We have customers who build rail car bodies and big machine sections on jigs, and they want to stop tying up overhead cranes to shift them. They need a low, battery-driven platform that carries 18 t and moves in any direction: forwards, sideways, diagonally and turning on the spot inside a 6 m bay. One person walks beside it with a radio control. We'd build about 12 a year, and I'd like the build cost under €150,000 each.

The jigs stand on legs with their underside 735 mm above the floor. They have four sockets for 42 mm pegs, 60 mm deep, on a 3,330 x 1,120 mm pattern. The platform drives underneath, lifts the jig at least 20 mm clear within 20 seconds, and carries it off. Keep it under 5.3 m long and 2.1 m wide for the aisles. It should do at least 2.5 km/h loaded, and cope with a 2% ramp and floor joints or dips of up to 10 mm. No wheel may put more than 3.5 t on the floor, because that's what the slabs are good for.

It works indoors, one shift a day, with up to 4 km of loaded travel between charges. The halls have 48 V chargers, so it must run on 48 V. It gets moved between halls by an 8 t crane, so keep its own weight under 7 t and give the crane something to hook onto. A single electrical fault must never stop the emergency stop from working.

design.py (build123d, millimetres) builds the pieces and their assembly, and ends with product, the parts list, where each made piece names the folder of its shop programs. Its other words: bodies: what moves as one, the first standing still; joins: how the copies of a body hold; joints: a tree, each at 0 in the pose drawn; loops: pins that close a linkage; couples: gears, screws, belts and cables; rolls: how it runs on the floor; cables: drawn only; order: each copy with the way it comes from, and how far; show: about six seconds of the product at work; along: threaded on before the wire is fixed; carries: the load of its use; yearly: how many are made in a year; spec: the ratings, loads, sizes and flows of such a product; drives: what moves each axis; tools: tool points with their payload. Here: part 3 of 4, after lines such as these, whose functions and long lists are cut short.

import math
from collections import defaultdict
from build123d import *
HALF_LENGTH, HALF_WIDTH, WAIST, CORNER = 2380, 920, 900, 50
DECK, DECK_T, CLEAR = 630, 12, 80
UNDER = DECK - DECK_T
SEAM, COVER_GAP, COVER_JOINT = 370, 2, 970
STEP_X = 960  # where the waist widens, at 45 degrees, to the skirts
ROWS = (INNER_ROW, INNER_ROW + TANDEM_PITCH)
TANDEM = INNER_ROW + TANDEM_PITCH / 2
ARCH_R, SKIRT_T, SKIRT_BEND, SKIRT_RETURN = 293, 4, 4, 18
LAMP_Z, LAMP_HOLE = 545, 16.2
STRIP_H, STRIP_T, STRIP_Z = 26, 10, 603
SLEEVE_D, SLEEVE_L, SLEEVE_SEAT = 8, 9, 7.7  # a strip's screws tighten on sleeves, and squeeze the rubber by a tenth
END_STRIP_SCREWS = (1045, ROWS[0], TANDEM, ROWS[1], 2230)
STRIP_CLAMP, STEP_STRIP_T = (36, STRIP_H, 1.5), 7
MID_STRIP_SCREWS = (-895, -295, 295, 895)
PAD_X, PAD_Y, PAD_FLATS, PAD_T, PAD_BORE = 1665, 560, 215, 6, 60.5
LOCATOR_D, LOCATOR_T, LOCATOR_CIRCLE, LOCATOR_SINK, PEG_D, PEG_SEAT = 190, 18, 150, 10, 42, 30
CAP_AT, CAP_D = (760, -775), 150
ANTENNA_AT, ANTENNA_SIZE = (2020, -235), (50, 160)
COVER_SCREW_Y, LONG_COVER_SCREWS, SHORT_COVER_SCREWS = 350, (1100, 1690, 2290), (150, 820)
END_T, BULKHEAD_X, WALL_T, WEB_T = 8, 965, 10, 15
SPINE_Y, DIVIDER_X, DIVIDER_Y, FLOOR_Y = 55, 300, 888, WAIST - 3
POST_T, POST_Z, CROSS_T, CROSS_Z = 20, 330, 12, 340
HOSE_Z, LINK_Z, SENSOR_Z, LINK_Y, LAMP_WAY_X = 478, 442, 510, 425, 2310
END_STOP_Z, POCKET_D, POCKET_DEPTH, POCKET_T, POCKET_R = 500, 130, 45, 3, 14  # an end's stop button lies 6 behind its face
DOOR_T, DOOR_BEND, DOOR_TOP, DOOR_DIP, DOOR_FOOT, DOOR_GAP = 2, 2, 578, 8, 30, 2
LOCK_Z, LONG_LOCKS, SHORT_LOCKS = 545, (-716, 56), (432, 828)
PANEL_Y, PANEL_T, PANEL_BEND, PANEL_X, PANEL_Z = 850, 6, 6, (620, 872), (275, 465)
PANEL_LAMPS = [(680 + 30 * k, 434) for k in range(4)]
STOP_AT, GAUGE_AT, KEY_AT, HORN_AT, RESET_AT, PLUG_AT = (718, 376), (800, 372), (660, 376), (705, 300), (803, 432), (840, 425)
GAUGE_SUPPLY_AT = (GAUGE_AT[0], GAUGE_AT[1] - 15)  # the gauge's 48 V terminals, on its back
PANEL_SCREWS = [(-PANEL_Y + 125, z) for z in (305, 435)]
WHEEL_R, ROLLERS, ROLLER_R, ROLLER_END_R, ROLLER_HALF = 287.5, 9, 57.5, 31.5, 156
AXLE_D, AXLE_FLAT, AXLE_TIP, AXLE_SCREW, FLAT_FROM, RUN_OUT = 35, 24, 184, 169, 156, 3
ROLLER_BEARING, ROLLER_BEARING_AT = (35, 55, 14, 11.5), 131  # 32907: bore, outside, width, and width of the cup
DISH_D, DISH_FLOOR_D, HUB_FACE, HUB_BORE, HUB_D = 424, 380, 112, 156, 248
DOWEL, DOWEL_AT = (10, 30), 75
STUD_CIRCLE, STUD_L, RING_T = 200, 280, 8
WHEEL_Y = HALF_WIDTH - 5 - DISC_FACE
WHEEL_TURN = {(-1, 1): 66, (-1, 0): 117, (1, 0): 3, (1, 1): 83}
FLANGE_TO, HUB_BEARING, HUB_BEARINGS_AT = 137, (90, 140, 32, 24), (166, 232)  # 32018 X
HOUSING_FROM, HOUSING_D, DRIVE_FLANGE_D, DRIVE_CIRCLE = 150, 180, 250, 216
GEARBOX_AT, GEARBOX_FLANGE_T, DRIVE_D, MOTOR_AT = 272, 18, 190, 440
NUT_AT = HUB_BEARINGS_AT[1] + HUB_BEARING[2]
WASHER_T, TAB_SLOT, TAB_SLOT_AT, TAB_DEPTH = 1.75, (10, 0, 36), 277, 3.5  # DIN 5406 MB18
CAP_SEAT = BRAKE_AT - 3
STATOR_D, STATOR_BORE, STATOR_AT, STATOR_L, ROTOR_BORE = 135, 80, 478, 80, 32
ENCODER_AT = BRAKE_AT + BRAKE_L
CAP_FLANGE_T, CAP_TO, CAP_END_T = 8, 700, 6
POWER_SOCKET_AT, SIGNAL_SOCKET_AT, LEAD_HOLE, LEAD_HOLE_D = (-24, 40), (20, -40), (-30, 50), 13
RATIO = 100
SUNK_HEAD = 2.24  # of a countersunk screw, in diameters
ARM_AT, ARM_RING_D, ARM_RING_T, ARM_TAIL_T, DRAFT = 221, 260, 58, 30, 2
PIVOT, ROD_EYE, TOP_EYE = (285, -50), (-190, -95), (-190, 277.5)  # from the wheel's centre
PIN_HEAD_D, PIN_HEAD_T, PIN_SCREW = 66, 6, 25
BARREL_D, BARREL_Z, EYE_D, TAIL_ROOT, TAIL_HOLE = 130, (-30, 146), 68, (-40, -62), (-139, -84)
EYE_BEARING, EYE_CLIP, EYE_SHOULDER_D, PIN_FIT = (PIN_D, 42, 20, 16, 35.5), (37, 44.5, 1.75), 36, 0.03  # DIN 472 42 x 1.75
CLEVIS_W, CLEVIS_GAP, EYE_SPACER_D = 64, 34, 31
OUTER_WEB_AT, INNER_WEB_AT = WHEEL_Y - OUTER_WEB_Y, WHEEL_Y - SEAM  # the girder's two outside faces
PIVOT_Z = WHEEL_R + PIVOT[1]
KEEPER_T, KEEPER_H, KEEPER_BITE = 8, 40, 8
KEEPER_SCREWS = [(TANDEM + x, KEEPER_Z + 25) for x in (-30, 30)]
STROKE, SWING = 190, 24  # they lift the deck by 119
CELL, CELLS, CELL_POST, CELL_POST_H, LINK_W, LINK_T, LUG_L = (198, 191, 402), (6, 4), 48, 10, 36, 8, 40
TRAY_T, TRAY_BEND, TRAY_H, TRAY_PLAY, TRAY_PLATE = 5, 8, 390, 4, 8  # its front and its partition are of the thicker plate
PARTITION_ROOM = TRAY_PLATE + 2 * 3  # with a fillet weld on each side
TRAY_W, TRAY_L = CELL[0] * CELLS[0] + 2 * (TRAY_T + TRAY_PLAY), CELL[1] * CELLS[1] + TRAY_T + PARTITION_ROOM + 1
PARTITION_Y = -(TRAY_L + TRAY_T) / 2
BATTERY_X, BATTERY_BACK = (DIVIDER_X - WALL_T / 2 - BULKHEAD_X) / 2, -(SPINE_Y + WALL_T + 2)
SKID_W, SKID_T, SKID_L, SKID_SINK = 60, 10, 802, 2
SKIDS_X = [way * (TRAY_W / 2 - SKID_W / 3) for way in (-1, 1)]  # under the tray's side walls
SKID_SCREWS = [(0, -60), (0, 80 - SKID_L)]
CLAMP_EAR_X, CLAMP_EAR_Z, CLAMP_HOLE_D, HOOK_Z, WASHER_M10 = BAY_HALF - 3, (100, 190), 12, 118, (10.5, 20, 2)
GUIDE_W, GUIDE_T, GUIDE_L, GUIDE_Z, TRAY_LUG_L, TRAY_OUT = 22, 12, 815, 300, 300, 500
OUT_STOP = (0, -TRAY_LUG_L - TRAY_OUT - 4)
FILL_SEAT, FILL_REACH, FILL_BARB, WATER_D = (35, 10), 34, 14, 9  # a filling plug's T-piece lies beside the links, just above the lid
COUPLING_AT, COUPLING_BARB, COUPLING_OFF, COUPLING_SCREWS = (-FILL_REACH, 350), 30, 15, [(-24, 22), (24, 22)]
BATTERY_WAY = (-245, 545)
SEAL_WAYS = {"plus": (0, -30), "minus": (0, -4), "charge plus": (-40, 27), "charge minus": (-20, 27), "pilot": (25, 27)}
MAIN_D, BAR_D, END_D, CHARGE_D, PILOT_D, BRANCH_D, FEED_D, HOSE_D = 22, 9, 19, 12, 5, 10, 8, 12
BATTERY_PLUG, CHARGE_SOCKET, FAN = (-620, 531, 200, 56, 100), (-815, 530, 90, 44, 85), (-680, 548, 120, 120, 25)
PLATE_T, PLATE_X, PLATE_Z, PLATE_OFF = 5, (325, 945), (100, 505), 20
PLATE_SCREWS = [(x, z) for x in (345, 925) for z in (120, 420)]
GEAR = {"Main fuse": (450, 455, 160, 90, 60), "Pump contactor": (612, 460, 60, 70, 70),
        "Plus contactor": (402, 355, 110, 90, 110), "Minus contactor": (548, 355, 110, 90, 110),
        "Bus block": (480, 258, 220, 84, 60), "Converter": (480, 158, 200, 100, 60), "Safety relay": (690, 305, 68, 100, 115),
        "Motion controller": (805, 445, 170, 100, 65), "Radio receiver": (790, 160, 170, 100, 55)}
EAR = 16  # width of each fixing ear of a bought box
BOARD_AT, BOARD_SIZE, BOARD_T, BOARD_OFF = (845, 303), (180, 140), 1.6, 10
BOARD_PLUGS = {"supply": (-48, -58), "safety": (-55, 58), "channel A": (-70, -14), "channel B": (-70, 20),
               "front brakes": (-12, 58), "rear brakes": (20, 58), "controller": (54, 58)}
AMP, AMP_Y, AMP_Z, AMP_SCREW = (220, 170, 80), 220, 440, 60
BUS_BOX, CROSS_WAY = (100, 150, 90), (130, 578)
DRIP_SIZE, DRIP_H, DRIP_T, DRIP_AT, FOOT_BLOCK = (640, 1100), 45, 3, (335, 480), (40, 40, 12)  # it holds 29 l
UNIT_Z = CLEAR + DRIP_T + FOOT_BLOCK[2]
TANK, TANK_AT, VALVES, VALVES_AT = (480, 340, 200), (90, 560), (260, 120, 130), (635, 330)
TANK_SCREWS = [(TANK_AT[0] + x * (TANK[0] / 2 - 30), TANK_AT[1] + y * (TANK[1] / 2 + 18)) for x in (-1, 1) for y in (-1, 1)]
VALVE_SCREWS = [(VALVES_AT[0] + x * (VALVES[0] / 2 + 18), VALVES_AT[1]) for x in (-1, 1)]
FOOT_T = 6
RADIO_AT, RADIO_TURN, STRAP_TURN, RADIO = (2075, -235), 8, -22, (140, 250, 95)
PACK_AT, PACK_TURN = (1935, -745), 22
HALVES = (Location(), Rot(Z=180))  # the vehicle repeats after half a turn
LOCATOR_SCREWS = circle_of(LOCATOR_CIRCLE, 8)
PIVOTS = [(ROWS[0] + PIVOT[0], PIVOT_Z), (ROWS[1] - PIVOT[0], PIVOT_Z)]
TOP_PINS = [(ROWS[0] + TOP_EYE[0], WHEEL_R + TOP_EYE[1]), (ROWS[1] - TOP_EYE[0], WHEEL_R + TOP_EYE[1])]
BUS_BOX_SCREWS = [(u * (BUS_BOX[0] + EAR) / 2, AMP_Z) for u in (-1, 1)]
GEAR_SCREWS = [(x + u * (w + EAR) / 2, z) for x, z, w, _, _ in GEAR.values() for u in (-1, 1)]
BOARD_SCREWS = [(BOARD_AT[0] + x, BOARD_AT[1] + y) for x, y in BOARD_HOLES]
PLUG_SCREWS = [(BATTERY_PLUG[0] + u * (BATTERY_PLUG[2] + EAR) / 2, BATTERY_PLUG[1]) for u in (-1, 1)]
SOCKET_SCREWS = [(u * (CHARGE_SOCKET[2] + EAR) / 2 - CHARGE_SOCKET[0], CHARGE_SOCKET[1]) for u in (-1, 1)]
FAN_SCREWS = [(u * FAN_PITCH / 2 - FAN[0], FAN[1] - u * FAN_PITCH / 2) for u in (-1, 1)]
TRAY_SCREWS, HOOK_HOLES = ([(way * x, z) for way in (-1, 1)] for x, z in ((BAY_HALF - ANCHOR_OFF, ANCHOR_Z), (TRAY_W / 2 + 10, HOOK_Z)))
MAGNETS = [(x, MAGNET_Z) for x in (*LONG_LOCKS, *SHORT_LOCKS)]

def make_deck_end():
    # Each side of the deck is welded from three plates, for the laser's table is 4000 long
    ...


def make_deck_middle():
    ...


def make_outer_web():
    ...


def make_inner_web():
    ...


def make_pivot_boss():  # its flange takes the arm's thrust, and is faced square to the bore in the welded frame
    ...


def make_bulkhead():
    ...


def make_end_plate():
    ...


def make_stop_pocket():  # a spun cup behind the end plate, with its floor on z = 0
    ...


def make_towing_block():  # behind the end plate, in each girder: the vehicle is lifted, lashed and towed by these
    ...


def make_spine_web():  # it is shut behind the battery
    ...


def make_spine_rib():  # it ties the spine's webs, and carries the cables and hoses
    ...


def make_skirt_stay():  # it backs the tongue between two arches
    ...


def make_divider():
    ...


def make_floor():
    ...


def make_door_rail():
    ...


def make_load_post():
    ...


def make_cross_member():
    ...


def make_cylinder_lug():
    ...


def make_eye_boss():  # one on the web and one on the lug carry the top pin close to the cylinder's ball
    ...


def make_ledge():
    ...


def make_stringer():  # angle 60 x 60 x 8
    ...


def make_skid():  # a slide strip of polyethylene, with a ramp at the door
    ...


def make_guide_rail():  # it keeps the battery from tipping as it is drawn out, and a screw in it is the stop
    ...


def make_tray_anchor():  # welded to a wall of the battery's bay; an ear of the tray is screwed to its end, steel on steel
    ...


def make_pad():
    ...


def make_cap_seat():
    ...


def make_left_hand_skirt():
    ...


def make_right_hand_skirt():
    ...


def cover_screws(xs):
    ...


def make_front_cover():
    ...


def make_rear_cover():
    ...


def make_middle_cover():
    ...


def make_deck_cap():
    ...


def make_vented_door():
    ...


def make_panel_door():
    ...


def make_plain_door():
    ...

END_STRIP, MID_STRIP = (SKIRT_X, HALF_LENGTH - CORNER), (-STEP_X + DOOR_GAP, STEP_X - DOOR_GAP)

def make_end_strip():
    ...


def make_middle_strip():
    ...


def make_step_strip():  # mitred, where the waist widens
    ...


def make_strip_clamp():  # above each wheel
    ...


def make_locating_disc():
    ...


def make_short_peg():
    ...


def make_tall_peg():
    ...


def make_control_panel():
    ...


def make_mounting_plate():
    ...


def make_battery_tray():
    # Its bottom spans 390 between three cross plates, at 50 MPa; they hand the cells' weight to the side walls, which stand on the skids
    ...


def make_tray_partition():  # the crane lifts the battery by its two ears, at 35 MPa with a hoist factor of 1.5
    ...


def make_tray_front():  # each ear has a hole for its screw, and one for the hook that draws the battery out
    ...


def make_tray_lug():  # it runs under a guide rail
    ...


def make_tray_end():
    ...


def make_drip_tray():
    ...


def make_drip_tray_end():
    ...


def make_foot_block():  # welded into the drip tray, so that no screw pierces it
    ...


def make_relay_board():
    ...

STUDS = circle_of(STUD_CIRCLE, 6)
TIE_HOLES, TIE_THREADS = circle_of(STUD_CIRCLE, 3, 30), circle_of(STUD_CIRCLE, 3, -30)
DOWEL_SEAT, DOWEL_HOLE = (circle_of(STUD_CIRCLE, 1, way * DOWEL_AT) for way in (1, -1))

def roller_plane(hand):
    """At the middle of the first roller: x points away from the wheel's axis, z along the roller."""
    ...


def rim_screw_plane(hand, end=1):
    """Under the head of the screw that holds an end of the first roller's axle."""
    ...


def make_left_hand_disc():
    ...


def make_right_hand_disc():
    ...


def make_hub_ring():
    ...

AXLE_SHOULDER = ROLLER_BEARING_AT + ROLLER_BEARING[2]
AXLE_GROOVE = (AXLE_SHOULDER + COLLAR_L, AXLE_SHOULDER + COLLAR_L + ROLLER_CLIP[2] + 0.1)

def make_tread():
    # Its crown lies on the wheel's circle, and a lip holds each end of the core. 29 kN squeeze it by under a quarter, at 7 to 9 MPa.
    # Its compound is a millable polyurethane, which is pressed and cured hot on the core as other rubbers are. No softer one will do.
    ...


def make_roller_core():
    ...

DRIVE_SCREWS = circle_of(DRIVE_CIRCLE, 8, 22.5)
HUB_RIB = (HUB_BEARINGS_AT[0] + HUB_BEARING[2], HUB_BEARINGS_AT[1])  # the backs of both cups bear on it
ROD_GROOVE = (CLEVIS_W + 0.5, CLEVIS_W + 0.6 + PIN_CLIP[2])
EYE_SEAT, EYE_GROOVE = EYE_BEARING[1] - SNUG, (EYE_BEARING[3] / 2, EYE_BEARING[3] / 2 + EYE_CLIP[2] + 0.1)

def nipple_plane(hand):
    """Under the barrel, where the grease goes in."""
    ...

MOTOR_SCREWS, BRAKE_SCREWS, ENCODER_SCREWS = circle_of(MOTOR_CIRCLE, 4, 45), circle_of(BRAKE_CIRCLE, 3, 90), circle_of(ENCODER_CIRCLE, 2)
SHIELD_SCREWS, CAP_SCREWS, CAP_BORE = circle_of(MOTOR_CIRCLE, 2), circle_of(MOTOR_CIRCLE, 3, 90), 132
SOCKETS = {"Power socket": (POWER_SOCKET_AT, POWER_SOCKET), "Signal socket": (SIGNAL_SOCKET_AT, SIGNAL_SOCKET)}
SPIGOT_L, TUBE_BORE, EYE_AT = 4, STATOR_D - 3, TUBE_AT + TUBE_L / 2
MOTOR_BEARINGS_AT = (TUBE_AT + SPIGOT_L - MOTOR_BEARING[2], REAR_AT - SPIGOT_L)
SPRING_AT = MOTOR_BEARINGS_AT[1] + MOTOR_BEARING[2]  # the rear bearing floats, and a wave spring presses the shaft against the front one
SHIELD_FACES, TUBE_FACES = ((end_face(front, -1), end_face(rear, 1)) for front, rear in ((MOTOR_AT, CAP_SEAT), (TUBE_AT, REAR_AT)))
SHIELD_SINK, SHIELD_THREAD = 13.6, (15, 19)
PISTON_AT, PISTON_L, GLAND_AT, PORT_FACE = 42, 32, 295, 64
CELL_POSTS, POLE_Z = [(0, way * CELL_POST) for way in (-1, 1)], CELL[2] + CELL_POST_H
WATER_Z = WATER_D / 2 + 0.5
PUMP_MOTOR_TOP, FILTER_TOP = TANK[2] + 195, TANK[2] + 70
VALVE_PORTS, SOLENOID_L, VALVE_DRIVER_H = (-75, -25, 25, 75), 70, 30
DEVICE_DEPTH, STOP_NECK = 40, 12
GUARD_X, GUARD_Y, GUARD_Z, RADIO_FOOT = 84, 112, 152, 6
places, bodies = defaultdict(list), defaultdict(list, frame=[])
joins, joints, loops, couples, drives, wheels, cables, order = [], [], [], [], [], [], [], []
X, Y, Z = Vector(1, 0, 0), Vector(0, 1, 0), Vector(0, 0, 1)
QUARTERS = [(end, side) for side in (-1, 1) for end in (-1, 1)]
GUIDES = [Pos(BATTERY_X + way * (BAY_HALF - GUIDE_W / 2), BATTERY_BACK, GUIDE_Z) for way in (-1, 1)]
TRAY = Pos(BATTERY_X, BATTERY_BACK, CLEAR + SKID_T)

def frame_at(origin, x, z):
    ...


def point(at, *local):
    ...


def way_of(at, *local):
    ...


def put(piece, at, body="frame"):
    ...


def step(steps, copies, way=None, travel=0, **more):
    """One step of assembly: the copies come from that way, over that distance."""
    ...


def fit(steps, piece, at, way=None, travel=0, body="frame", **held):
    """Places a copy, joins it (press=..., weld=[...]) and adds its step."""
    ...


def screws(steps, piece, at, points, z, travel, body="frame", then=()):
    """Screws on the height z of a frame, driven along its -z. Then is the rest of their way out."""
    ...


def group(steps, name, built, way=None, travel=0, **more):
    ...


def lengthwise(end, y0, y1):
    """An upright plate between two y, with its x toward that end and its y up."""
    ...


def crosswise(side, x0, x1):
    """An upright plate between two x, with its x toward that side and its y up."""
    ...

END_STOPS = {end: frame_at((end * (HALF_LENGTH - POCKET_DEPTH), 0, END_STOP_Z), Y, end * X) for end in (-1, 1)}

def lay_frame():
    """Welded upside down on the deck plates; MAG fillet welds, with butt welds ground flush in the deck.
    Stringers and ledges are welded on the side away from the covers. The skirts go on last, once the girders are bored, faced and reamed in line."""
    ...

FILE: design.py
def lay_wheel(name, at, hand):
    """Two discs and nine rollers, as a group of steps."""
    steps, treads, out = [], [], way_of(at, 0, 0, -1)
    disc, outer = "Left hand disc" if hand > 0 else "Right hand disc", at * Rot(X=180)
    half = []
    for built, face in ((steps, at), (half, outer)):
        fit(built, "Dowel", face * Pos(*DOWEL_SEAT[0], -DOWEL[1] / 2), way_of(face, 0, 0, -1), 30, name, press=fit(built, disc, face, body=name))
    group(steps, name + " outer disc", half, out, 50)
    fit(steps, "Bright hub ring" if name.startswith("rear left") else "Hub ring", outer * Pos(0, 0, HUB_FACE), out, 60, name)
    screws(steps, "Tie screw", outer, TIE_HOLES, HUB_FACE + RING_T, 180, name)
    for k in range(ROLLERS):
        roller, built = f"{name} roller {k + 1}", []
        spoke = at * Rot(Z=360 * k / ROLLERS)
        middle = spoke * roller_plane(hand).location
        along = way_of(middle, 0, 0, 1)
        core, tread = put("Roller core", middle, roller), put("Tread", middle, roller)
        step(built, core)
        step(built, tread, along, 2 * ROLLER_HALF)
        axle = put("Roller axle", middle, name)
        joins.append([tread, core, "overmould"])
        both = (middle, middle * Rot(X=180))
        for end in both:
            seat = end * Pos(0, 0, ROLLER_BEARING_AT)
            cup, cone = put("Roller bearing cup", seat, roller), put("Roller bearing cone", seat, name)
            joins.append([cup, core, "press"])
            step(built, [cup, cone], way_of(end, 0, 0, 1), 40)
        step(built, axle, -along, 2 * AXLE_TIP)
        fit(built, "Setting ring", middle * Pos(0, 0, AXLE_SHOULDER), along, 50, name)
        fit(built, "Roller circlip", middle * Pos(0, 0, AXLE_GROOVE[0] + 0.05), along, 40, name, snap=axle)
        for end in both:  # the roller is filled with grease for life
            fit(built, "Roller seal", end * Pos(0, 0, AXLE_GROOVE[0] - 0.5) * Rot(X=180), way_of(end, 0, 0, 1), 40, roller, press=core)
        group(steps, roller, built, way_of(spoke, 1, 0, 0), 150)
        for end in (1, -1):
            screws(steps, "Rim screw", spoke * rim_screw_plane(hand, end).location, [(0, 0)], 0, 60, name)
        joints.append({"name": roller, "type": "hinge", "on": name, "moves": roller, "at": list(middle.position), "axis": list(along)})
        treads.append(tread)
    wheels.append([name, *treads])
    return steps


def lay_drive(name, arm, at, spun, hand):
    """Hub, gearbox and motor on a swing arm, as a group of steps. Spun is the frame of what turns."""
    steps, inward, rotor = [], way_of(at, 0, 0, 1), name + " motor"
    casting = fit(steps, "Left hand arm" if hand > 0 else "Right hand arm", at * Pos(0, 0, ARM_AT), body=arm)
    barrel = at * Pos(hand * PIVOT[0], PIVOT[1], ARM_AT)
    fit(steps, "Pivot bush", barrel * Pos(0, 0, BARREL_Z[1]), inward, 60, arm, press=casting)
    fit(steps, "Pivot bush", barrel * Pos(0, 0, BARREL_Z[0]) * Rot(X=180), -inward, 60, arm, press=casting)
    eye = at * Pos(hand * ROD_EYE[0], ROD_EYE[1], ARM_AT)
    race, ball = put("Eye bearing outer", eye, arm), put("Eye bearing inner", eye, name.replace("wheel", "lift"))
    joins.append([race, casting, "press"])
    step(steps, [race, ball], inward, 40)
    fit(steps, "Eye circlip", eye * Pos(0, 0, EYE_GROOVE[0] + 0.05), inward, 20, arm, snap=casting)
    fit(steps, "Grease nipple", at * Pos(0, 0, ARM_AT) * nipple_plane(hand).location * Pos(0, 0, 1), -Z, 20, arm)
    housing = fit(steps, "Hub housing", at, inward, 130, arm)
    spindle = []
    shaft = fit(spindle, "Hub shaft", spun, body=name)
    fit(spindle, "Bearing spacer", spun, inward, 250, name, press=shaft)
    for seat, way in ((Pos(0, 0, HUB_RIB[0]) * Rot(X=180), -inward), (Pos(0, 0, HUB_RIB[1]), inward)):
        cup, cone = put("Hub bearing cup", at * seat, arm), put("Hub bearing cone", spun * seat, name)
        joins.extend([[cup, housing, "press"], [cone, shaft, "press"]])
        step(steps, [cup, cone], way, 60)
    fit(steps, "Hub seal", at * Pos(0, 0, HOUSING_FROM), -inward, 30, arm, press=housing)
    group(steps, name + " shaft", spindle, -inward, 250)
    fit(steps, "Tab washer", spun * Pos(0, 0, NUT_AT), inward, 120, name)
    fit(steps, "Hub nut", spun * Pos(0, 0, NUT_AT + WASHER_T), inward, 120, name)
    for turn in HALVES:
        fit(steps, "Hub key", spun * turn, way_of(spun * turn, 1, 0, 0), 20, name, press=shaft)
    case, output, sun = put("Gearbox case", at, arm), put("Gearbox output", spun, name), put("Gearbox input", at, rotor)
    step(steps, [case, output, sun], inward, 130)
    screws(steps, "Drive screw", at, DRIVE_SCREWS, GEARBOX_AT + GEARBOX_FLANGE_T, 160, arm)

    motor = []
    spindle = fit(motor, "Motor shaft", at, body=rotor)
    magnets = fit(motor, "Rotor", at, inward, 200, rotor, press=spindle)
    races = []
    for z, way in zip(MOTOR_BEARINGS_AT, (-inward, inward)):
        races.append(put("Motor bearing outer", at * Pos(0, 0, z), arm))
        inner = put("Motor bearing inner", at * Pos(0, 0, z), rotor)
        joins.append([inner, spindle, "press"])
        step(motor, [races[-1], inner], way, 110)
    fit(motor, "Front shield", at, -inward, 80, arm, press=races[0])
    wound = []
    tube = fit(wound, "Stator tube", at, body=arm)
    stator = fit(wound, "Stator", at, inward, 130, arm, press=tube)
    fit(wound, "Eye bolt", at * frame_at((0, DRIVE_D / 2 - 2, EYE_AT), X, Y), Z, 30, arm)
    group(motor, name + " stator", wound, inward, 230)
    fit(motor, "Wave spring", at * Pos(0, 0, SPRING_AT), inward, 110, arm)
    fit(motor, "Rear shield", at, inward, 110, arm)
    for face in SHIELD_FACES:
        screws(motor, "Shield screw", at * face.location, SHIELD_SCREWS, (6 * SUNK_HEAD - SHIELD_SINK) / 2, 40, arm)
    for key in ("Motor key", "Brake key"):
        fit(motor, key, at, way_of(at, 1, 0, 0), 100, rotor, press=spindle)
    step(motor, [put("Brake body", at, arm), put("Brake rotor", at, rotor)], inward, 90)
    screws(motor, "Brake screw", at, BRAKE_SCREWS, ENCODER_AT, 70, arm)
    hub = put("Encoder hub", at, rotor)
    joins.append([hub, spindle, "clamp"])
    step(motor, [put("Encoder body", at, arm), hub], inward, 40)
    screws(motor, "Encoder screw", at, ENCODER_SCREWS, ENCODER_AT + 2, 40, arm)
    fit(motor, "Motor cap", at, inward, 110, arm)
    screws(motor, "Cap screw", at, CAP_SCREWS, CAP_SEAT + CAP_FLANGE_T, 120, arm)
    for piece, (spot, _) in SOCKETS.items():
        screws(motor, piece, at, [spot], CAP_TO, 20, arm)
    group(steps, rotor, motor, inward, 60)
    screws(steps, "Motor screw", at, MOTOR_SCREWS, CAP_SEAT, 200, arm)

    axis = {"type": "hinge", "on": arm, "at": list(at.position), "axis": [0, -1, 0]}
    joints.extend([{"name": name, "moves": name, **axis}, {"name": rotor, "moves": rotor, **axis}])
    couples.append({"follows": rotor, "drive": name, "ratio": RATIO, "between": [sun, output], "unit": True})
    # 8 N m rated and 17 N m peak at 3000 rpm, through 100 : 1 at 90 %. While the deck is lifted or lowered the brake is open,
    # and the motor turns the wheel back by the arm's swing, which the stroke sensor gives: so the wheel stands still on the floor.
    drives.append({"joint": name, "by": [stator, magnets], "rated": 720, "peak": 1500, "speed": 180, "brake": True})
    return steps


def corner_name(end, side):
    return f"{'front' if end < 0 else 'rear'} {'left' if side < 0 else 'right'}"


def module_at(end, side, row):
    """At a wheel's centre: y up, z inboard."""
    return frame_at((end * ROWS[row], side * WHEEL_Y, WHEEL_R), side * X, -side * Y)


def lay_strip(piece, at, xs, clamped=()):
    out = way_of(at, 0, 0, 1)
    rubber = fit(order, piece, at * Pos(0, 0, STRIP_T / 2), out, 40)
    sleeves = [put("Strip sleeve", at * Pos(x, 0)) for x in xs]
    joins.extend([sleeve, rubber, "press"] for sleeve in sleeves)
    step(order, sleeves, out, 20)
    for x in clamped:
        fit(order, "Strip clamp", at * Pos(x, 0, SLEEVE_L), out, 20)
    step(order, [put("Strip screw", at * Pos(x, 0, SLEEVE_L + STRIP_CLAMP[2] * (x in clamped))) for x in xs], out, 40)


def lay_corner(end, side):
    """The lamp and the edge strip, and two wheel modules, each with its cylinder and pins."""
    mounted, lamp = [], lamps[end, side]
    fit(order, "Corner lamp", lamp, way_of(lamp, 0, 0, 1), 30)
    step(order, put("Ring nut M16", lamp * Pos(0, 0, -SKIRT_T)), path=[list(way_of(lamp, 0, 0, -30)), [0, 0, -600]])
    skirt = frame_at((0, side * HALF_WIDTH, STRIP_Z), end * X, side * Y)
    lay_strip("End strip", skirt, END_STRIP_SCREWS, ROWS)
    step(order, [put("Strip nut", skirt * Pos(x, 0, -SKIRT_T) * Rot(X=180)) for x in END_STRIP_SCREWS],
         path=[[0, -side * 20, 0], [end * 30, 0, 0], [0, 0, -600]])
    for row in (0, 1):
        name = f"{corner_name(end, side)} wheel {row + 1}"
        arm, barrel, rod = (name.replace("wheel", word) for word in ("arm", "cylinder", "lift"))
        at, hand = module_at(end, side, row), end * side * (1 - 2 * row)
        spun, inward = at * Rot(Z=WHEEL_TURN[-end * side, row]), -side * Y
        pivot, eye, top = (at * Pos(hand * x, y) for x, y in (PIVOT, ROD_EYE, TOP_EYE))
        joints.append({"name": arm, "type": "hinge", "on": "frame", "moves": arm, "at": list(point(pivot, 0, 0, ARM_AT)),
                       "axis": list(inward * hand), "range": [0, SWING]})
        steps = lay_drive(name, arm, at, spun, hand)
        tube, piston = put("Cylinder barrel", top * Pos(0, 0, ARM_AT), barrel), put("Cylinder rod", top * Pos(0, 0, ARM_AT), rod)
        for face in (eye * Pos(0, 0, ARM_AT) * flip for flip in (Location(), Rot(X=180))):  # grease holds them until the pin is in
            fit(steps, "Eye spacer", face * Pos(0, 0, EYE_BEARING[2] / 2), way_of(face, 0, 0, 1), 20, rod)
        step(steps, [tube, piston, put("Cylinder ball", top * Pos(0, 0, ARM_AT))], Z, 100)
        head = eye * Pos(0, 0, ARM_AT + CLEVIS_W / 2) * Rot(X=180)
        pin = fit(steps, "Rod pin", head, inward, 80, rod)
        fit(steps, "Circlip", head * Pos(0, 0, ROD_GROOVE[0] + 0.05), -inward, 10, rod, snap=pin)
        group(order, arm, steps, -Z, 600)
        fit(order, "Pivot pin", pivot, inward, 260)
        fit(order, "Top pin", top * Pos(0, 0, OUTER_WEB_AT), -inward, 130)
        screws(order, "Pin screw", top * Pos(0, -PIN_SCREW, OUTER_WEB_AT) * Rot(X=180), [(0, 0)], PIN_HEAD_T, 40)
        joints.extend([{"name": barrel, "type": "hinge", "on": "frame", "moves": barrel, "at": list(point(top, 0, 0, ARM_AT)),
                        "axis": list(inward * hand), "range": [0, 7]},
                       {"name": rod, "type": "slide", "on": barrel, "moves": rod, "at": list(point(eye, 0, 0, ARM_AT)), "axis": [0, 0, -1], "range": [0, STROKE]}])
        loops.append({"between": [rod, arm], "type": "ball", "at": list(point(eye, 0, 0, ARM_AT)), "axis": [0, 1, 0]})
        # Bore 63 at 80 bar, relief at 100 bar; the laden vehicle needs 18 to 19 kN, and its weight draws the rods in.
        drives.append({"joint": rod, "by": [tube, piston], "rated": 25000, "peak": 31000, "speed": 13, "brake": True})
        mounted.append((name, spun))
    face = lengthwise(end, side * SEAM, side * (SEAM - KEEPER_T))
    step(order, put("Keeper", face), path=[[0, 0, 12], [0, -side * 60, 0], [0, 0, -400]])
    screws(order, "Keeper screw", frame_at((0, side * (SEAM - KEEPER_T), 0), side * X, -side * Y), [(end * side * x, z) for x, z in KEEPER_SCREWS], 0, 40)
    for name, spun in mounted:
        outer = spun * Rot(X=180)
        screws(order, "Wheel stud", outer, STUDS, STUD_L - FLANGE_TO + 1, 50, name)
        group(order, name, lay_wheel(name, spun, end * side), side * Y, 330)
        screws(order, "Wheel nut", outer, STUDS, HUB_FACE + RING_T, 50, name)


PLATE_FACE = -(SPINE_Y + WALL_T + PLATE_OFF + PLATE_T)
PLATE = frame_at((0, PLATE_FACE, 0), X, -Y)
PANEL = frame_at((0, -PANEL_Y, 0), X, -Y)
TRAY_FRONT = TRAY * frame_at((0, -TRAY_L, 0), X, -Y)
COUPLING = TRAY_FRONT * Pos(*COUPLING_AT, TRAY_PLATE)
FRONT_WALL = frame_at((-BULKHEAD_X, 0, 0), Y, X)
PLUG_WALL = frame_at((DIVIDER_X - WALL_T / 2, 0, 0), -Y, -X)
CONTACTORS = ("Plus contactor", "Minus contactor")


def cell_at(column, row):
    return (column - (CELLS[0] - 1) / 2) * CELL[0], -TRAY_T - 0.5 - (row + 0.5) * CELL[1] - PARTITION_ROOM * (row >= CELLS[1] / 2)

def lug_at(column):
    """On the pole at an end of the battery, pointing to its middle."""
    return TRAY * Pos(*cell_at(column, 0), TRAY_T + POLE_Z) * Pos(0, CELL_POST) * Rot(Z=180 if column else 0)


def amplifier_at(end, side, row):
    """On the cross member, facing its wheel."""
    facing = end * (2 * row - 1)
    return frame_at((end * TANDEM + facing * CROSS_T / 2, side * AMP_Y, AMP_Z), facing * Y, facing * X)


def bus_box_at(end):
    return frame_at((end * (TANDEM - CROSS_T / 2), 0, AMP_Z), -end * Y, -end * X)


def lay_electrics():
    for end in (-1, 1):
        for at in (amplifier_at(end, side, row) for side in (-1, 1) for row in (0, 1)):
            order.append({"put": [put("Servo amplifier", at)], "path": [list(way_of(at, 0, 0, 40)), list(way_of(at, 0, 0, 40) - at.position.Y * Y * 0.2), [0, 0, 400]]})
            screws(order, "Box screw", at, [(u * (AMP[0] + EAR) / 2, u * AMP_SCREW) for u in (-1, 1)], 3, 30)
        fit(order, "Bus box", bus_box_at(end), Z, 300)
        screws(order, "Box screw", bus_box_at(end), [(x, 0) for x, _ in BUS_BOX_SCREWS], 3, 30)
        step(order, [put(piece, END_STOPS[end]) for piece in ("Stop button", "Stop button head")], end * X, 100)
        step(order, put("Ring nut M22", END_STOPS[end] * Pos(0, 0, -POCKET_T)), path=[[-end * 50, 0, 0], [0, 0, 200]])
    steps = []
    fit(steps, "Mounting plate", PLATE * Pos(0, 0, -PLATE_T))
    step(steps, [put("Contactor" if unit in CONTACTORS else unit, PLATE * Pos(x, z)) for unit, (x, z, *_) in GEAR.items()], -Y, 20)
    screws(steps, "Gear screw", PLATE, GEAR_SCREWS, 3, 120)
    screws(steps, "Board spacer", PLATE, BOARD_SCREWS, 0, 20)
    fit(steps, "Relay board", PLATE * Pos(*BOARD_AT, BOARD_OFF), -Y, 100)
    screws(steps, "Encoder screw", PLATE, BOARD_SCREWS, BOARD_OFF + BOARD_T, 100)
    screws(order, "Plate spacer", PLATE, PLATE_SCREWS, -PLATE_T - PLATE_OFF, 850)
    group(order, "switchgear", steps, -Y, 850)
    screws(order, "Plate screw", PLATE, PLATE_SCREWS, 0, 850)
    for piece, at, screw, wall, spots, z in (
            ("Battery plug", Pos(-BATTERY_PLUG[0], BATTERY_PLUG[1]), "Box screw", PLUG_WALL, PLUG_SCREWS, 3),
            ("Charging socket", Pos(*CHARGE_SOCKET[:2]) * Rot(Z=180), "Box screw", FRONT_WALL, SOCKET_SCREWS, 3),
            ("Fan", Pos(*FAN[:2]) * Rot(Z=90), "Fan screw", FRONT_WALL, FAN_SCREWS, FAN[4])):
        to_door = [[0, 0, -110], [0, -450, 0]]
        step(order, put(piece, wall * at), path=[list(way_of(wall, 0, 0, 40)), *to_door])
        screws(order, screw, wall, [(-y, up) for y, up in spots], z, 50, then=to_door)

    steps = []
    fit(steps, "Control panel", PANEL)
    for piece, spots, size in (("Stop button", [STOP_AT], 22), ("Battery gauge", [GAUGE_AT], 52), ("Key switch", [KEY_AT], 22), ("Buzzer", [HORN_AT], 22),
                               ("Reset button", [RESET_AT], 16), ("Service socket", [PLUG_AT], 16), ("Panel lamp", PANEL_LAMPS, 8)):
        head = [put("Stop button head", PANEL * Pos(*STOP_AT))] if piece == "Stop button" else []
        step(steps, [put(piece, PANEL * Pos(*spot)) for spot in spots] + head, -Y, 50)
        step(steps, [put(f"Ring nut M{size}", PANEL * Pos(*spot, -PANEL_T)) for spot in spots], Y, 50)
    group(order, "panel", steps, path=[[-20, 0, 0], [0, -250, 0]])
    screws(order, "Panel screw", crosswise(-1, BULKHEAD_X - PANEL_T, 0), [(-y, z) for y, z in PANEL_SCREWS], 0, 30, then=[[-380, 0, 0], [0, -250, 0]])


def lay_battery():
    """An outside charger feeds it through the socket behind its door, so that door is off while it gases. The charger also runs the fan,
    which draws 150 m3/h from under the deck (45 are needed), and stops if the fan does. The bay is shut toward the spine and the switchgear.
    It is watered in place, through the coupling on its front. Two screws clamp it to the frame: a bump of 1 g pulls each by 5.4 kN, of 25 kN preload.
    To change it, it is unplugged and winched out to its stop with 2 kN. Its ears then stand 50 clear of the edge strip; a crane takes the weight
    by two shackles, and carries it off once the two stop screws are out."""
    for x in SKIDS_X:
        skid = Pos(BATTERY_X + x, BATTERY_BACK, CLEAR)
        step(order, put("Skid", skid), path=[[0, 0, 12], [0, -900, 0]])
        screws(order, "Skid screw", skid, SKID_SCREWS, SKID_T - SKID_SINK, 30)
    steps = []
    tray = fit(steps, "Battery tray", TRAY)
    for piece, y in (("Tray partition", PARTITION_Y + TRAY_PLATE / 2), ("Tray end", 0)):
        fit(steps, piece, TRAY * frame_at((0, y, 0), X, -Y), Z, 400, weld=tray)
    fit(steps, "Tray front", TRAY_FRONT, -Y, 30, weld=tray)
    for way in (-1, 1):
        fit(steps, "Tray lug", Pos(BATTERY_X + way * (TRAY_W + GUIDE_W) / 2, BATTERY_BACK, GUIDE_Z - GUIDE_T - 3), way * X, 30, weld=tray)
    cells = {(i, j): put("Cell", TRAY * Pos(*cell_at(i, j), TRAY_T)) for i in range(CELLS[0]) for j in range(CELLS[1])}
    joins.extend([cell, tray, "rests"] for cell in cells.values())
    step(steps, cells.values(), Z, 420)
    links = [put("Pole lug", lug_at(column)) for column in (0, CELLS[0] - 1)]
    tops = {cell: TRAY * Pos(*cell_at(*cell), TRAY_T + POLE_Z) for cell in cells}
    for (i, j), top in tops.items():  # in series, up one column and down the next
        if j + 1 < CELLS[1]:
            links.append(put("Middle link" if j + 1 == CELLS[1] / 2 else "Short link", top * Pos(0, -CELL_POST) * Rot(Z=-90)))
        if i + 1 < CELLS[0] and j == (0 if i % 2 else CELLS[1] - 1):
            links.append(put("Long link", top * Pos(0, CELL_POST if i % 2 else -CELL_POST)))
    step(steps, links, Z, 30)
    step(steps, [put("Pole screw", top * Pos(x, y, LINK_T)) for top in tops.values() for x, y in CELL_POSTS], Z, 30)
    plugs = [put("Filling plug", top * Pos(0, 0, -CELL_POST_H)) for top in tops.values()]
    joins.extend([plug, cell, "press"] for plug, cell in zip(plugs, cells.values()))
    step(steps, plugs, Z, 30)
    fit(steps, "Filling coupling", COUPLING, -Y, 30)
    screws(steps, "Gear screw", COUPLING, COUPLING_SCREWS, 3, 30)
    group(order, "battery", steps, -Y, 900)
    screws(order, "Tray washer", TRAY_FRONT, TRAY_SCREWS, TRAY_PLATE, 60)
    screws(order, "Tray screw", TRAY_FRONT, TRAY_SCREWS, TRAY_PLATE + WASHER_M10[2], 60)
    for rail in GUIDES:
        screws(order, "Stop screw", rail, [OUT_STOP], GUIDE_T, 30)


def lay_hydraulics():
    for piece, at, spots in (("Valve block", VALVES_AT, VALVE_SCREWS), ("Power unit", TANK_AT, TANK_SCREWS)):
        step(order, put(piece, Pos(*at, UNIT_Z)), path=[[0, 0, CLEAR + DRIP_H + 2 - UNIT_Z], [0, 800, 0]])
        screws(order, "Foot screw", Location(), spots, UNIT_Z + FOOT_T, 300, then=[[0, 700, 0]])


def lay_outside():
    """Covers and caps lie flush, and are lifted with a magnet. A door stands on two pins, leans on two magnets, and lifts off."""
    for half, long_cover, short_door, side in zip(HALVES, ("Rear cover", "Front cover"), ("Panel door", "Plain door"), (-1, 1)):
        top, face = half * Pos(0, 0, UNDER), half * frame_at((0, -WAIST, 0), X, -Y)
        steps = []
        cover = fit(steps, long_cover, top)
        if long_cover == "Rear cover":
            fit(steps, "Antenna", Pos(*ANTENNA_AT, UNDER), -Z, 30, glue=cover)
            rear_cover = cover
        group(order, long_cover, steps, Z, 40)
        fit(order, "Middle cover", top, Z, 30)
        screws(order, "Cover screw", top, cover_screws(LONG_COVER_SCREWS + SHORT_COVER_SCREWS), DECK_T, 30)
        fit(order, "Deck cap", top * Pos(*CAP_AT), Z, 30, rests=seats[side])
        for spot in MAGNETS:
            fit(order, "Door magnet", face * Pos(*spot, -DOOR_T), side * Y, 20, glue=rails[side])
        for piece, locks in (("Vented door", LONG_LOCKS), (short_door, SHORT_LOCKS)):
            order.append({"put": [put(piece, half * frame_at((0, -WAIST, 0), Z, Y))], "path": [[0, 0, 9], [0, side * 80, 0]]})
            for x in locks:
                lock = face * Pos(x, LOCK_Z)
                step(order, put("Door lock", lock), side * Y, 40, turn={"at": list(lock.position), "axis": [0, 1, 0], "angle": 90})
        lay_strip("Middle strip", face * Pos(0, STRIP_Z, -DOOR_T), MID_STRIP_SCREWS)
    for end, side in QUARTERS:
        mitre = (end * MID_STRIP[1], side * (MID_STRIP[1] + WAIST - STEP_X + STEP_STRIP_T / math.sqrt(2)), STRIP_Z)
        fit(order, "Step strip", frame_at(mitre, (end, side, 0), end * side * Z), side * Y, 40, glue=skirts[end, side])
        pad = Pos(end * PAD_X, side * PAD_Y, DECK + PAD_T)
        disc = fit(order, "Locating disc", pad, Z, 20)
        screws(order, "Locator screw", pad, LOCATOR_SCREWS, LOCATOR_T - LOCATOR_SINK, 40)
        fit(order, "Short peg" if end == side else "Tall peg", pad * Pos(0, 0, LOCATOR_T), Z, 30, press=disc)
    radio = Pos(*RADIO_AT, DECK) * Rot(Z=RADIO_TURN)
    parts = [put("Radio case", radio), put("Radio top", radio), *[put("Radio rail", radio * Pos(x * (GUARD_X - 6), 0, GUARD_Z)) for x in (-1, 1)],
             put("Radio stop", radio * frame_at((0, -RADIO[1] / 2, 34), X, -Y)), put("Radio strap", radio * Pos(GUARD_X - 6, -45) * Rot(Z=STRAP_TURN))]
    joins.append([parts[0], rear_cover, "rests"])
    step(order, parts, Z, 160)
    fit(order, "Spare pack", Pos(*PACK_AT, DECK) * Rot(Z=PACK_TURN), Z, 30, rests="Deck end-2")


lamps, seats, skirts, rails = {}, {}, {}, {}
lay_frame()
for quarter in QUARTERS:
    lay_corner(*quarter)
lay_electrics()
lay_battery()
lay_hydraulics()
lay_outside()


# ================================================================ cables and hoses
# 48 V, 630 A on 150 mm2: battery -> plug -> fuse block -> a contactor in each pole -> bus block. The last three are linked by laminated
#     copper bars of 32 x 5, drawn as round cores of 9. The eight drives take 480 A at their rating, and 1040 A at their peak, which each
#     amplifier ends after 10 s: fuses, plugs and cores bear that. The pump's 100 A flow only while the vehicle stands.
#     Bus block -> a bus box at each end (315 A, 95 mm2) -> four amplifiers each (100 A, 16 mm2).
#     Bus block -> pump contactor -> pump (125 A, 25 mm2). The controller closes that contactor only to lift.
#     The charging socket (125 A, 25 mm2), the converter (20 A) and the battery gauge (2 A, 0.75 mm2) hang on fused taps of the fuse block.
#     The gauge's second cable, to the controller, carries the hour meter's run signal and the low-battery contact.
# 24 V, 16 A of 21: converter, which the key switch turns on -> relay board, which has four fused branches:
#     3 A to the safety relay and the controller, which feeds receiver, panel and, with CAN, the bus boxes and their corner lamps;
#     4.2 A to the four brakes of each end, through two relays in series, the bus box and the amplifiers' brake outputs;
#     4.4 A through two more in series, by way of the controller, to the valves' driver and the pump contactor's coil.
#     For towing, a 48 V supply whose plug has no pilot runs the converter from the charging socket; the controller then opens the brakes.
# Each amplifier: one cable to its motor and brake (60 A, 130 A peak, brake 1 A), one to the encoder and thermistor, one to the stroke sensor.
#     The motor's two cables hang in loops of 650 or more past the arm's pivot, so the swing bends them and doesn't pull them.
# Stop circuit, category 3: three stop buttons, the receiver's stop contacts and the charging socket's pilot contacts go to the safety relay,
#     each in two channels; so the vehicle can't drive while it is plugged in. Outputs of their own feed each contactor's coil, each channel
#     of the torque enable and each of the board's two rows of relays, which have a cable and a plug each: one short or one welded contact
#     leaves the other row to cut brakes and valves. Test pulses find a short on any output. It closes again only when the reset button is
#     pressed and let go, and only if the contactors' mirror contacts and all six relays' break contacts show that all have dropped.
#     The panel's socket leads to the receiver's cable input, so the radio box works the same two stop contacts on its pendant cable as by radio.
# The fan takes its 24 V from the charger, through the socket's auxiliary contacts.
# Valves, pressure sensors and the tank's switch: the block's driver, on one cable (24 V and CAN) from the controller.
#     Each corner's two cylinders share one hose, and each corner is metered by itself: from the pump through a check valve and a proportional
#     lifting valve, to the tank through a proportional lowering valve. So no oil can run from a heavy corner to a light one.
#     Levelling: a corner's height is the mean of its two stroke sensors. Every 10 ms the controller sets the four valves so that all corners follow
#     one ramp within 2 of stroke (0.05 degrees across the track). At 5 apart, or if a sensor fails, all valves shut and the pump stops.
#     Lift: pump on, 4.8 l/min a corner, at 61 bar laden. Lower: pump off; a valve passes that flow at 5 bar, and the empty vehicle gives 8.
#     Hold: all shut, on their seats. Only while it drives, with all those shut, a seat valve joins the two front corners, so that it stands on
#     three points; the rear corners, shut off from each other, hold the roll.
# Water: from the battery's coupling along two strings of twelve float plugs, which follow the links; the last barb of each is capped.
# The 48 V rail runs on single cores, plus in orange and minus in black; every other cable holds all its cores.
POWER, SIGNAL, BLACK, SAFETY, WATER = "#e8731a rubber", "grey rubber", "black rubber", "yellow rubber", "#9fc4e0 plastic"
POLES = ((POWER, 1), (BLACK, -1))


def cable(d, finish, *corners, start="frame", end="frame", radius=None):
    """A run of straights through the corners, with bends of four diameters."""
    points, radius = [Vector(p) for p in corners], radius or 4 * d
    ways = [(b - a).normalized() for a, b in zip(points, points[1:])]
    through = [[start, points[0], ways[0]]]
    for corner, before, after in zip(points[1:], ways, ways[1:]):
        back = radius * math.tan(math.radians(before.get_angle(after)) / 2)
        through += [["frame", corner - before * back, before], ["frame", corner + after * back, after]]
    through.append([end, points[-1], ways[-1]])
    cables.append({"d": d, "finish": finish, "through": [[body, list(at), list(way)] for body, at, way in through]})


def loop(d, finish, *stations):
    """A free loop through (body, point, direction) stations."""
    cables.append({"d": d, "finish": finish, "through": [[body, list(at), list(way)] for body, at, way in stations]})


def terminal(unit, x=0, z=0):
    at_x, at_z, _, _, depth = GEAR[unit]
    return Vector(at_x + x, PLATE_FACE - depth, at_z + z)


def board_terminal(plug):
    return point(PLATE * Pos(*BOARD_AT), *BOARD_PLUGS[plug], BOARD_OFF + BOARD_T)


def out_to(at, y):
    return Vector(at.X, y, at.Z)


def patch(d, finish, a, b, y):
    """From one terminal out to the plane y, across, and in to another."""
    cable(d, finish, a, out_to(a, y), out_to(b, y), b, radius=3.2 * d)


def trunk(d, finish, at, y, duct, *rest, **ends):
    """From a terminal out to the plane y, and through the spine's window at duct (x, z)."""
    cable(d, finish, at, out_to(at, y), (duct[0], y, duct[1]), *rest, radius=3.2 * d, **ends)


def seal_way(name):
    """Where a cable passes the divider."""
    return Vector(DIVIDER_X, *BATTERY_WAY) + Vector(0, *SEAL_WAYS[name])


def wire_battery():
    """The battery's two leads lie on its cells and leave with it. The others hang clear above it."""
    plug_y, plug_z, plug_w, _, plug_depth = BATTERY_PLUG
    face, bend = PLUG_WALL.position.X - plug_depth, 3 * MAIN_D
    first, last = (point(lug_at(column), LUG_L + LINK_W / 2, 0, LINK_T) for column in (0, CELLS[0] - 1))
    back, lane, pitch = BATTERY_BACK - 16, last.X - bend - 1, MAIN_D + 2
    cable(MAIN_D, POWER, first, first + X * 20, (first.X + 90, back, first.Z), (lane - pitch, back, first.Z), (lane - pitch, plug_y - 1.5 * pitch, plug_z),
          (face, plug_y - 1.5 * pitch, plug_z), radius=bend)
    cable(MAIN_D, BLACK, last, (lane, last.Y, last.Z), (lane, plug_y - pitch / 2, plug_z), (face, plug_y - pitch / 2, plug_z), radius=bend)
    for (finish, pole), name in zip(POLES, ("plus", "minus")):
        way, to = seal_way(name), terminal("Main fuse", -10 - 25 * pole, 10 - 10 * pole)
        cable(MAIN_D, finish, (face + 28, plug_y + plug_w / 2, way.Z), (face + 28, way.Y, way.Z), way + X * 35, out_to(to, way.Y), to, radius=bend)
    socket_y, socket_z, socket_w, _, socket_depth = CHARGE_SOCKET
    for k, (name, d, finish, to) in enumerate((("charge plus", CHARGE_D, POWER, terminal("Main fuse", 60, 10)),
                                               ("charge minus", CHARGE_D, BLACK, terminal("Main fuse", 45, 28)),
                                               ("pilot", PILOT_D, SAFETY, terminal("Safety relay", -16, 36)))):
        way, start, x = seal_way(name), point(FRONT_WALL, socket_y + 20 * (k - 1), socket_z + 8, socket_depth), -780 - 20 * k
        cable(d, finish, start, (x, start.Y, start.Z), (x, way.Y - 70, start.Z), (x, way.Y, way.Z), (min(to.X - 50, 520), way.Y, way.Z),
              out_to(to, min(way.Y, to.Y - 45)), to, radius=3.2 * d)
    start, to = point(FRONT_WALL, socket_y + socket_w / 2, socket_z, 50), point(FRONT_WALL, *FAN[:2], FAN[4])
    cable(4, BLACK, start, (start.X, to.Y, to.Z), to)


def pipe_battery():
    """The water hoses lie on the cells' lids, and pass under the long links."""
    last, bend = CELLS[1] - 1, 3.2 * WATER_D
    barb = lambda i, j, y: point(TRAY * Pos(*cell_at(i, j)), -FILL_REACH, y, TRAY_T + CELL[2] + WATER_Z)
    for i in range(CELLS[0]):
        for j in range(last):
            cable(WATER_D, WATER, barb(i, j, -FILL_BARB), barb(i, j + 1, FILL_BARB))
    for i, j, way in ((0, last, -1), (1, 0, 1), (3, 0, 1), (4, last, -1)):
        turn = way * (CELL_POST + 22)
        cable(WATER_D, WATER, barb(i, j, way * FILL_BARB), barb(i, j, turn), barb(i + 1, j, turn), barb(i + 1, j, way * FILL_BARB), radius=bend)
    for i, way in ((2, -1), (3, 1)):
        start, to = point(COUPLING, way * COUPLING_BARB, 0, COUPLING_OFF), barb(i, last, -FILL_BARB)
        cable(WATER_D, WATER, start, (to.X, start.Y, start.Z), out_to(to, start.Y), to, radius=bend)


def wire_power():
    low, bus = 524, TANDEM - CROSS_T / 2 - BUS_BOX[2]
    for (finish, pole), unit in zip(POLES, CONTACTORS):
        patch(BAR_D, finish, terminal("Main fuse", -58 * pole, -28), terminal(unit, -20 * pole, 10), -232)
        patch(BAR_D, finish, terminal(unit, 20 * pole, -10), terminal("Bus block", -60 * pole, 26), -232)
    patch(8, BLACK, terminal("Main fuse", 25, -28), terminal("Converter", -5, 20), -205)
    for k, end in enumerate((-1, 1)):  # along the spine to the bus boxes
        z = 550 + 22 * k
        for d, finish, at, plane, x, y in ((END_D, POWER, terminal("Bus block", 110 * k - 80, 0), -310 - 25 * k, 560 + 130 * k, -22),
                                           (END_D, BLACK, terminal("Bus block", 110 * k - 50, -20), -285 - 75 * k, 590 + 70 * k, 0),
                                           (9, SIGNAL, terminal("Motion controller", 25 * k - 65, 28), -190 - 32 * k, 615 + 20 * k, 17),
                                           (8, SIGNAL, board_terminal(("front brakes", "rear brakes")[k]), -205 - 30 * k, 630 - 10 * k, 28),
                                           (7, SAFETY, terminal("Safety relay", 16 * k, 36), -262 + 12 * k, 645 - 40 * k, 38)):
            trunk(d, finish, at, plane, (x, z), (x, y, z), (end * 1400, y, z), (end * 1500, y, AMP_Z + 55), (end * bus, y, AMP_Z + 55))
        start, to = Vector(end * (bus + 60), 0, AMP_Z + BUS_BOX[1] / 2), point(END_STOPS[end], 0, 0, -DEVICE_DEPTH)
        cable(6, SAFETY, start, (start.X, 0, CROSS_WAY[1] - 4), (end * 1800, 0, CROSS_WAY[1] - 4), to - end * X * 150, to)
    patch(BRANCH_D, POWER, terminal("Bus block", 88, 22), terminal("Pump contactor", -8, -16), -245)
    for (finish, pole), at in zip(POLES, (terminal("Pump contactor", 8, 0), terminal("Bus block", 88, -22))):
        pump, x = (TANK_AT[0] - 10.5, TANK_AT[1] + 7 * pole, UNIT_Z + PUMP_MOTOR_TOP - 40), 680 + 7 * pole
        trunk(BRANCH_D, finish, at, 36 * pole - 241, (x, low), (x, pump[1], low), (400, pump[1], low), (280, *pump[1:]), pump)


def wire_controls():
    patch(8, SIGNAL, terminal("Converter", 65, 20), board_terminal("supply"), -180)
    patch(6, SAFETY, board_terminal("safety"), terminal("Safety relay", 16, 12), -228)
    for plug, z, y in (("channel A", -24, -240), ("channel B", 24, -236)):
        patch(4, SAFETY, board_terminal(plug), terminal("Safety relay", 8, z), y)
    patch(6, SIGNAL, board_terminal("controller"), terminal("Motion controller", 60, -25), -180)
    patch(6, SAFETY, terminal("Safety relay", 0, -36), terminal("Radio receiver", -50, 20), -228)
    for k, unit in enumerate(CONTACTORS):
        patch(5, SAFETY, terminal("Safety relay", -16, 24 * k - 12), terminal(unit, 35, -30), -255 + 10 * k)
    patch(4, SIGNAL, terminal("Motion controller", -65, 12), terminal("Pump contactor", 8, -16), -180)
    patch(5, SIGNAL, terminal("Radio receiver", 65, 20), terminal("Motion controller", 45, -25), -195)
    for d, finish, spot, to in ((6, SAFETY, STOP_AT, terminal("Safety relay", 16, -12)), (4, SAFETY, RESET_AT, terminal("Safety relay", 16, -36)),
                                (5, SIGNAL, KEY_AT, terminal("Converter", 30, 20)), (5, SIGNAL, GAUGE_AT, terminal("Motion controller", 0, -25)),
                                (5, SIGNAL, PLUG_AT, terminal("Radio receiver", 65, -20)), (4, SIGNAL, HORN_AT, terminal("Motion controller", -50, -25)),
                                (5, BLACK, GAUGE_SUPPLY_AT, terminal("Main fuse", 0, -28)),
                                *[(3, SIGNAL, spot, terminal("Motion controller", -65 + 14 * k, -5)) for k, spot in enumerate(PANEL_LAMPS)]):
        back = point(PANEL, *spot, -DEVICE_DEPTH)
        cable(d, finish, back, out_to(back, -740), out_to(to, -520), to)
    valves = (VALVES_AT[0] + VALVE_PORTS[-1], VALVES_AT[1] + 30, UNIT_Z + VALVES[2] + SOLENOID_L + VALVE_DRIVER_H)
    trunk(8, SIGNAL, terminal("Motion controller", 10, 28), -185, (valves[0], 524), (*valves[:2], 524), valves)
    trunk(5, BLACK, terminal("Radio receiver", 48, 20), -210, (715, 587), (715, 0, 587), (1400, 0, 587), (1560, 0, 584), (1750, 0, 584),
          (ANTENNA_AT[0], -150, CROSS_WAY[1]), (*ANTENNA_AT, CROSS_WAY[1]), (*ANTENNA_AT, UNDER - 12))


def pipe_power_unit():
    """Steel pipes of 16 x 2 for pressure and for the return through the filter, and the lead of the tank's switch."""
    (tank_x, tank_y), (x, y) = TANK_AT, (VALVES_AT[0] - VALVES[0] / 2, VALVES_AT[1])
    lid, port = UNIT_Z + TANK[2], UNIT_Z + 88
    for start, over, back, shift in (((tank_x + 40, tank_y - 130, lid), lid + 78, 75, -25), ((tank_x + 150, tank_y - 70, UNIT_Z + FILTER_TOP), lid + 130, 60, 25)):
        cable(16, "zinc steel", start, (*start[:2], over), (x - back, y + shift, over), (x - back, y + shift, port), (x, y + shift, port), radius=52)
    block_top, switch = (x + 15, y + 45), (tank_x + 210, tank_y - 140)
    cable(5, SIGNAL, (*block_top, UNIT_Z + VALVES[2]), (*block_top, lid + 38), (*switch, lid + 38), (*switch, lid))


def wire_motor(arm, at):
    """Under the cap: from the sockets to the winding, the brake and the encoder."""
    power, signal, back, pins = Vector(POWER_SOCKET_AT), Vector(SIGNAL_SOCKET_AT), -Z, Z * (CAP_TO + 8)
    out, to_axis, lead = power.normalized(), -signal.normalized(), Vector(LEAD_HOLE)
    for d, finish, stations in ((10, POWER, [(power + out * 3 + pins, back), (power + out * 3 + Z * (CAP_TO - 4), back), (lead + Z * (ENCODER_AT + 4), back),
                                             (lead + Z * (STATOR_AT + STATOR_L + 14), back)]),
                                (3, BLACK, [(power - out * 6 + pins, back), (power - out * 6 + Z * ENCODER_AT, back)]),
                                (4, SIGNAL, [(signal + pins, back), (signal + Z * (ENCODER_AT + 34), back), (to_axis * -29 + Z * (ENCODER_AT + 18), to_axis)])):
        loop(d, finish, *[(arm, point(at, *spot), way_of(at, *way)) for spot, way in stations])


def wire_corner(end, side, port):
    flip = lambda x, y, z: Vector(end * x, side * y, z)
    top, bus = AMP_Z + AMP[1] / 2, TANDEM - CROSS_T / 2 - 45
    way_y, way_z = CROSS_WAY
    for finish, pole in POLES:
        near, far, y, box = bus - 15 - 5 * pole, bus + 5 - 5 * pole, way_y + 5 * pole, AMP_Z + BUS_BOX[1] / 2
        cable(FEED_D, finish, flip(near, 35, box), flip(near, 35, 585), flip(near, AMP_Y, 585), flip(near, AMP_Y, top), radius=26)
        cable(FEED_D, finish, flip(far, 20, box), flip(far, 20, way_z), flip(far, y, way_z), flip(TANDEM + 50, y, way_z), flip(TANDEM + 50, y, top), radius=26)
    lamp = point(lamps[end, side], 0, 0, -14)
    cable(5, SIGNAL, flip(bus + 15, 8, AMP_Z + BUS_BOX[1] / 2), flip(bus + 15, 8, way_z - 8), flip(1800, 8, way_z - 8), flip(LAMP_WAY_X, 200, LAMP_Z),
          flip(LAMP_WAY_X, abs(lamp.Y) - abs(lamp.X) + LAMP_WAY_X, LAMP_Z), lamp)
    ports = []
    for row in (0, 1):
        at, amp = module_at(end, side, row), amplifier_at(end, side, row)
        arm, barrel = (f"{corner_name(end, side)} {word} {row + 1}" for word in ("arm", "cylinder"))
        wire_motor(arm, at)
        facing, front = way_of(amp, 0, 0, 1), amp.position + way_of(amp, 0, 40, AMP[2])
        for (spot, size), d, finish, rise, lane in zip(SOCKETS.values(), (18, 7), (POWER, "#2f8f3f rubber"), (75, 125), (60, 135)):
            plug = point(at, spot[0], spot[1] + size[3], CAP_TO + size[2] / 2 + 1)
            past = lambda x, y, z: flip(PIVOTS[row][0], y, z) + facing * x  # from the arm's pivot toward its wheel
            fall = past(115, lane, plug.Z + rise - 85)
            crest = Vector((plug.X + fall.X) / 2, (plug.Y + fall.Y) / 2, plug.Z + rise)
            loop(d, finish, ("frame", past(-45, lane + 90, AMP_Z - AMP[1] / 2), -Z), (arm, past(35, lane + 45, PIVOT_Z - 15), facing + (-0.5 * side) * Y),
                 (arm, past(115, lane, PIVOT_Z + 70), Z), (arm, fall, Z), (arm, crest, (plug.X - fall.X, plug.Y - fall.Y, 0)), (arm, plug, -Z))
        face = lambda z: flip(TOP_PINS[row][0], WHEEL_Y - ARM_AT - PORT_FACE, z)
        inward, start = -side * Y, front + side * 50 * Y
        loop(5, SIGNAL, (barrel, face(SENSOR_Z), inward), ("frame", face(SENSOR_Z) + inward * 130, inward),
             ("frame", face(SENSOR_Z) + inward * 200 - facing * 80, -facing), ("frame", start, -facing))
        ports.append((barrel, face(LINK_Z)))
        if row == 0:
            x, y, z = VALVES_AT[0] + VALVE_PORTS[port], -24 + 16 * port, HOSE_Z - 16 + 16 * (side > 0)
            union = (x, VALVES_AT[1] - 30, UNIT_Z + VALVES[2] + 20)
            cable(HOSE_D, BLACK, union, (*union[:2], z), (x, y, z), (face(z).X, y, z), out_to(face(HOSE_Z), side * 300), face(HOSE_Z), end=barrel, radius=45)
    (inner, a), (outer, b) = ports
    cable(HOSE_D, BLACK, a, out_to(a, side * LINK_Y), out_to(b, side * LINK_Y), b, start=inner, end=outer, radius=46)


wire_battery()
pipe_battery()
wire_power()
wire_controls()
pipe_power_unit()
for index, quarter in enumerate(QUARTERS):
    wire_corner(*quarter, index)


def copies(piece, shape):
    return [at * shape for at in places[piece]]


def made(folder, material, finish, **more):
    return {"folder": folder, "material": material, "finish": finish, **more}


def bought(name, finish=None, grams=None, **more):
    return {"bought": name, **({"finish": finish, "grams": grams} if finish else {}), **more}


def thread(male, d, pitch, z0, z1, at=(0, 0)):
    return {"male": male, "d": d, "pitch": pitch, "from": [*at, z0], "to": [*at, z1]}


def neck(d, length=DEVICE_DEPTH):
    return [thread(True, d, 1, 0, -length)]


if __name__ == "__main__":
    assembly = Compound(children=[
        *copies("Deck end", make_deck_end()),  # Deck end
        *copies("Deck middle", make_deck_middle()),  # Deck middle
        *copies("Outer web", make_outer_web()),  # Outer web
        *copies("Inner web", make_inner_web()),  # Inner web
        *copies("Pivot boss", make_pivot_boss()),  # Pivot boss
        *copies("Bulkhead", make_bulkhead()),  # Bulkhead
        *copies("End plate", make_end_plate()),  # End plate
        *copies("Stop pocket", make_stop_pocket()),  # Stop pocket
        *copies("Towing block", make_towing_block()),  # Towing block
        *copies("Spine web", make_spine_web()),  # Spine web
        *copies("Spine rib", make_spine_rib()),  # Spine rib
        *copies("Skirt stay", make_skirt_stay()),  # Skirt stay
        *copies("Divider", make_divider()),  # Divider
        *copies("Floor", make_floor()),  # Floor
        *copies("Door rail", make_door_rail()),  # Door rail
        *copies("Load post", make_load_post()),  # Load post
        *copies("Cross member", make_cross_member()),  # Cross member
        *copies("Cylinder lug", make_cylinder_lug()),  # Cylinder lug
        *copies("Eye boss", make_eye_boss()),  # Eye boss
        *copies("Ledge", make_ledge()),  # Ledge
        *copies("Stringer", make_stringer()),  # Stringer
        *copies("Skid", make_skid()),  # Skid
        *copies("Guide rail", make_guide_rail()),  # Guide rail
        *copies("Tray anchor", make_tray_anchor()),  # Tray anchor
        *copies("Pad", make_pad()),  # Pad
        *copies("Cap seat", make_cap_seat()),  # Cap seat
        *copies("Left hand skirt", make_left_hand_skirt()),  # Left hand skirt
        *copies("Right hand skirt", make_right_hand_skirt()),  # Right hand skirt
        *copies("Front cover", make_front_cover()),  # Front cover
        *copies("Rear cover", make_rear_cover()),  # Rear cover
        *copies("Middle cover", make_middle_cover()),  # Middle cover
        *copies("Deck cap", make_deck_cap()),  # Deck cap
        *copies("Vented door", make_vented_door()),  # Vented door
        *copies("Panel door", make_panel_door()),  # Panel door
        *copies("Plain door", make_plain_door()),  # Plain door
        *copies("End strip", make_end_strip()),  # End strip
        *copies("Middle strip", make_middle_strip()),  # Middle strip
        *copies("Step strip", make_step_strip()),  # Step strip
        *copies("Strip clamp", make_strip_clamp()),  # Strip clamp
        *copies("Locating disc", make_locating_disc()),  # Locating disc
        *copies("Short peg", make_short_peg()),  # Short peg
        *copies("Tall peg", make_tall_peg()),  # Tall peg
        *copies("Control panel", make_control_panel()),  # Control panel
        *copies("Mounting plate", make_mounting_plate()),  # Mounting plate
        *copies("Battery tray", make_battery_tray()),  # Battery tray
        *copies("Tray end", make_tray_end()),  # Tray end
        *copies("Tray partition", make_tray_partition()),  # Tray partition
        *copies("Tray front", make_tray_front()),  # Tray front
        *copies("Tray lug", make_tray_lug()),  # Tray lug
        *copies("Drip tray", make_drip_tray()),  # Drip tray
        *copies("Drip tray end", make_drip_tray_end()),  # Drip tray end
        *copies("Foot block", make_foot_block()),  # Foot block

        *copies("Relay board", make_relay_board()),  # Relay board
        *copies("Left hand disc", make_left_hand_disc()),  # Left hand disc
        *copies("Right hand disc", make_right_hand_disc()),  # Right hand disc
        *copies("Hub ring", make_hub_ring()),  # Hub ring
        *copies("Tread", make_tread()),  # Tread
        *copies("Roller core", make_roller_core()),  # Roller core
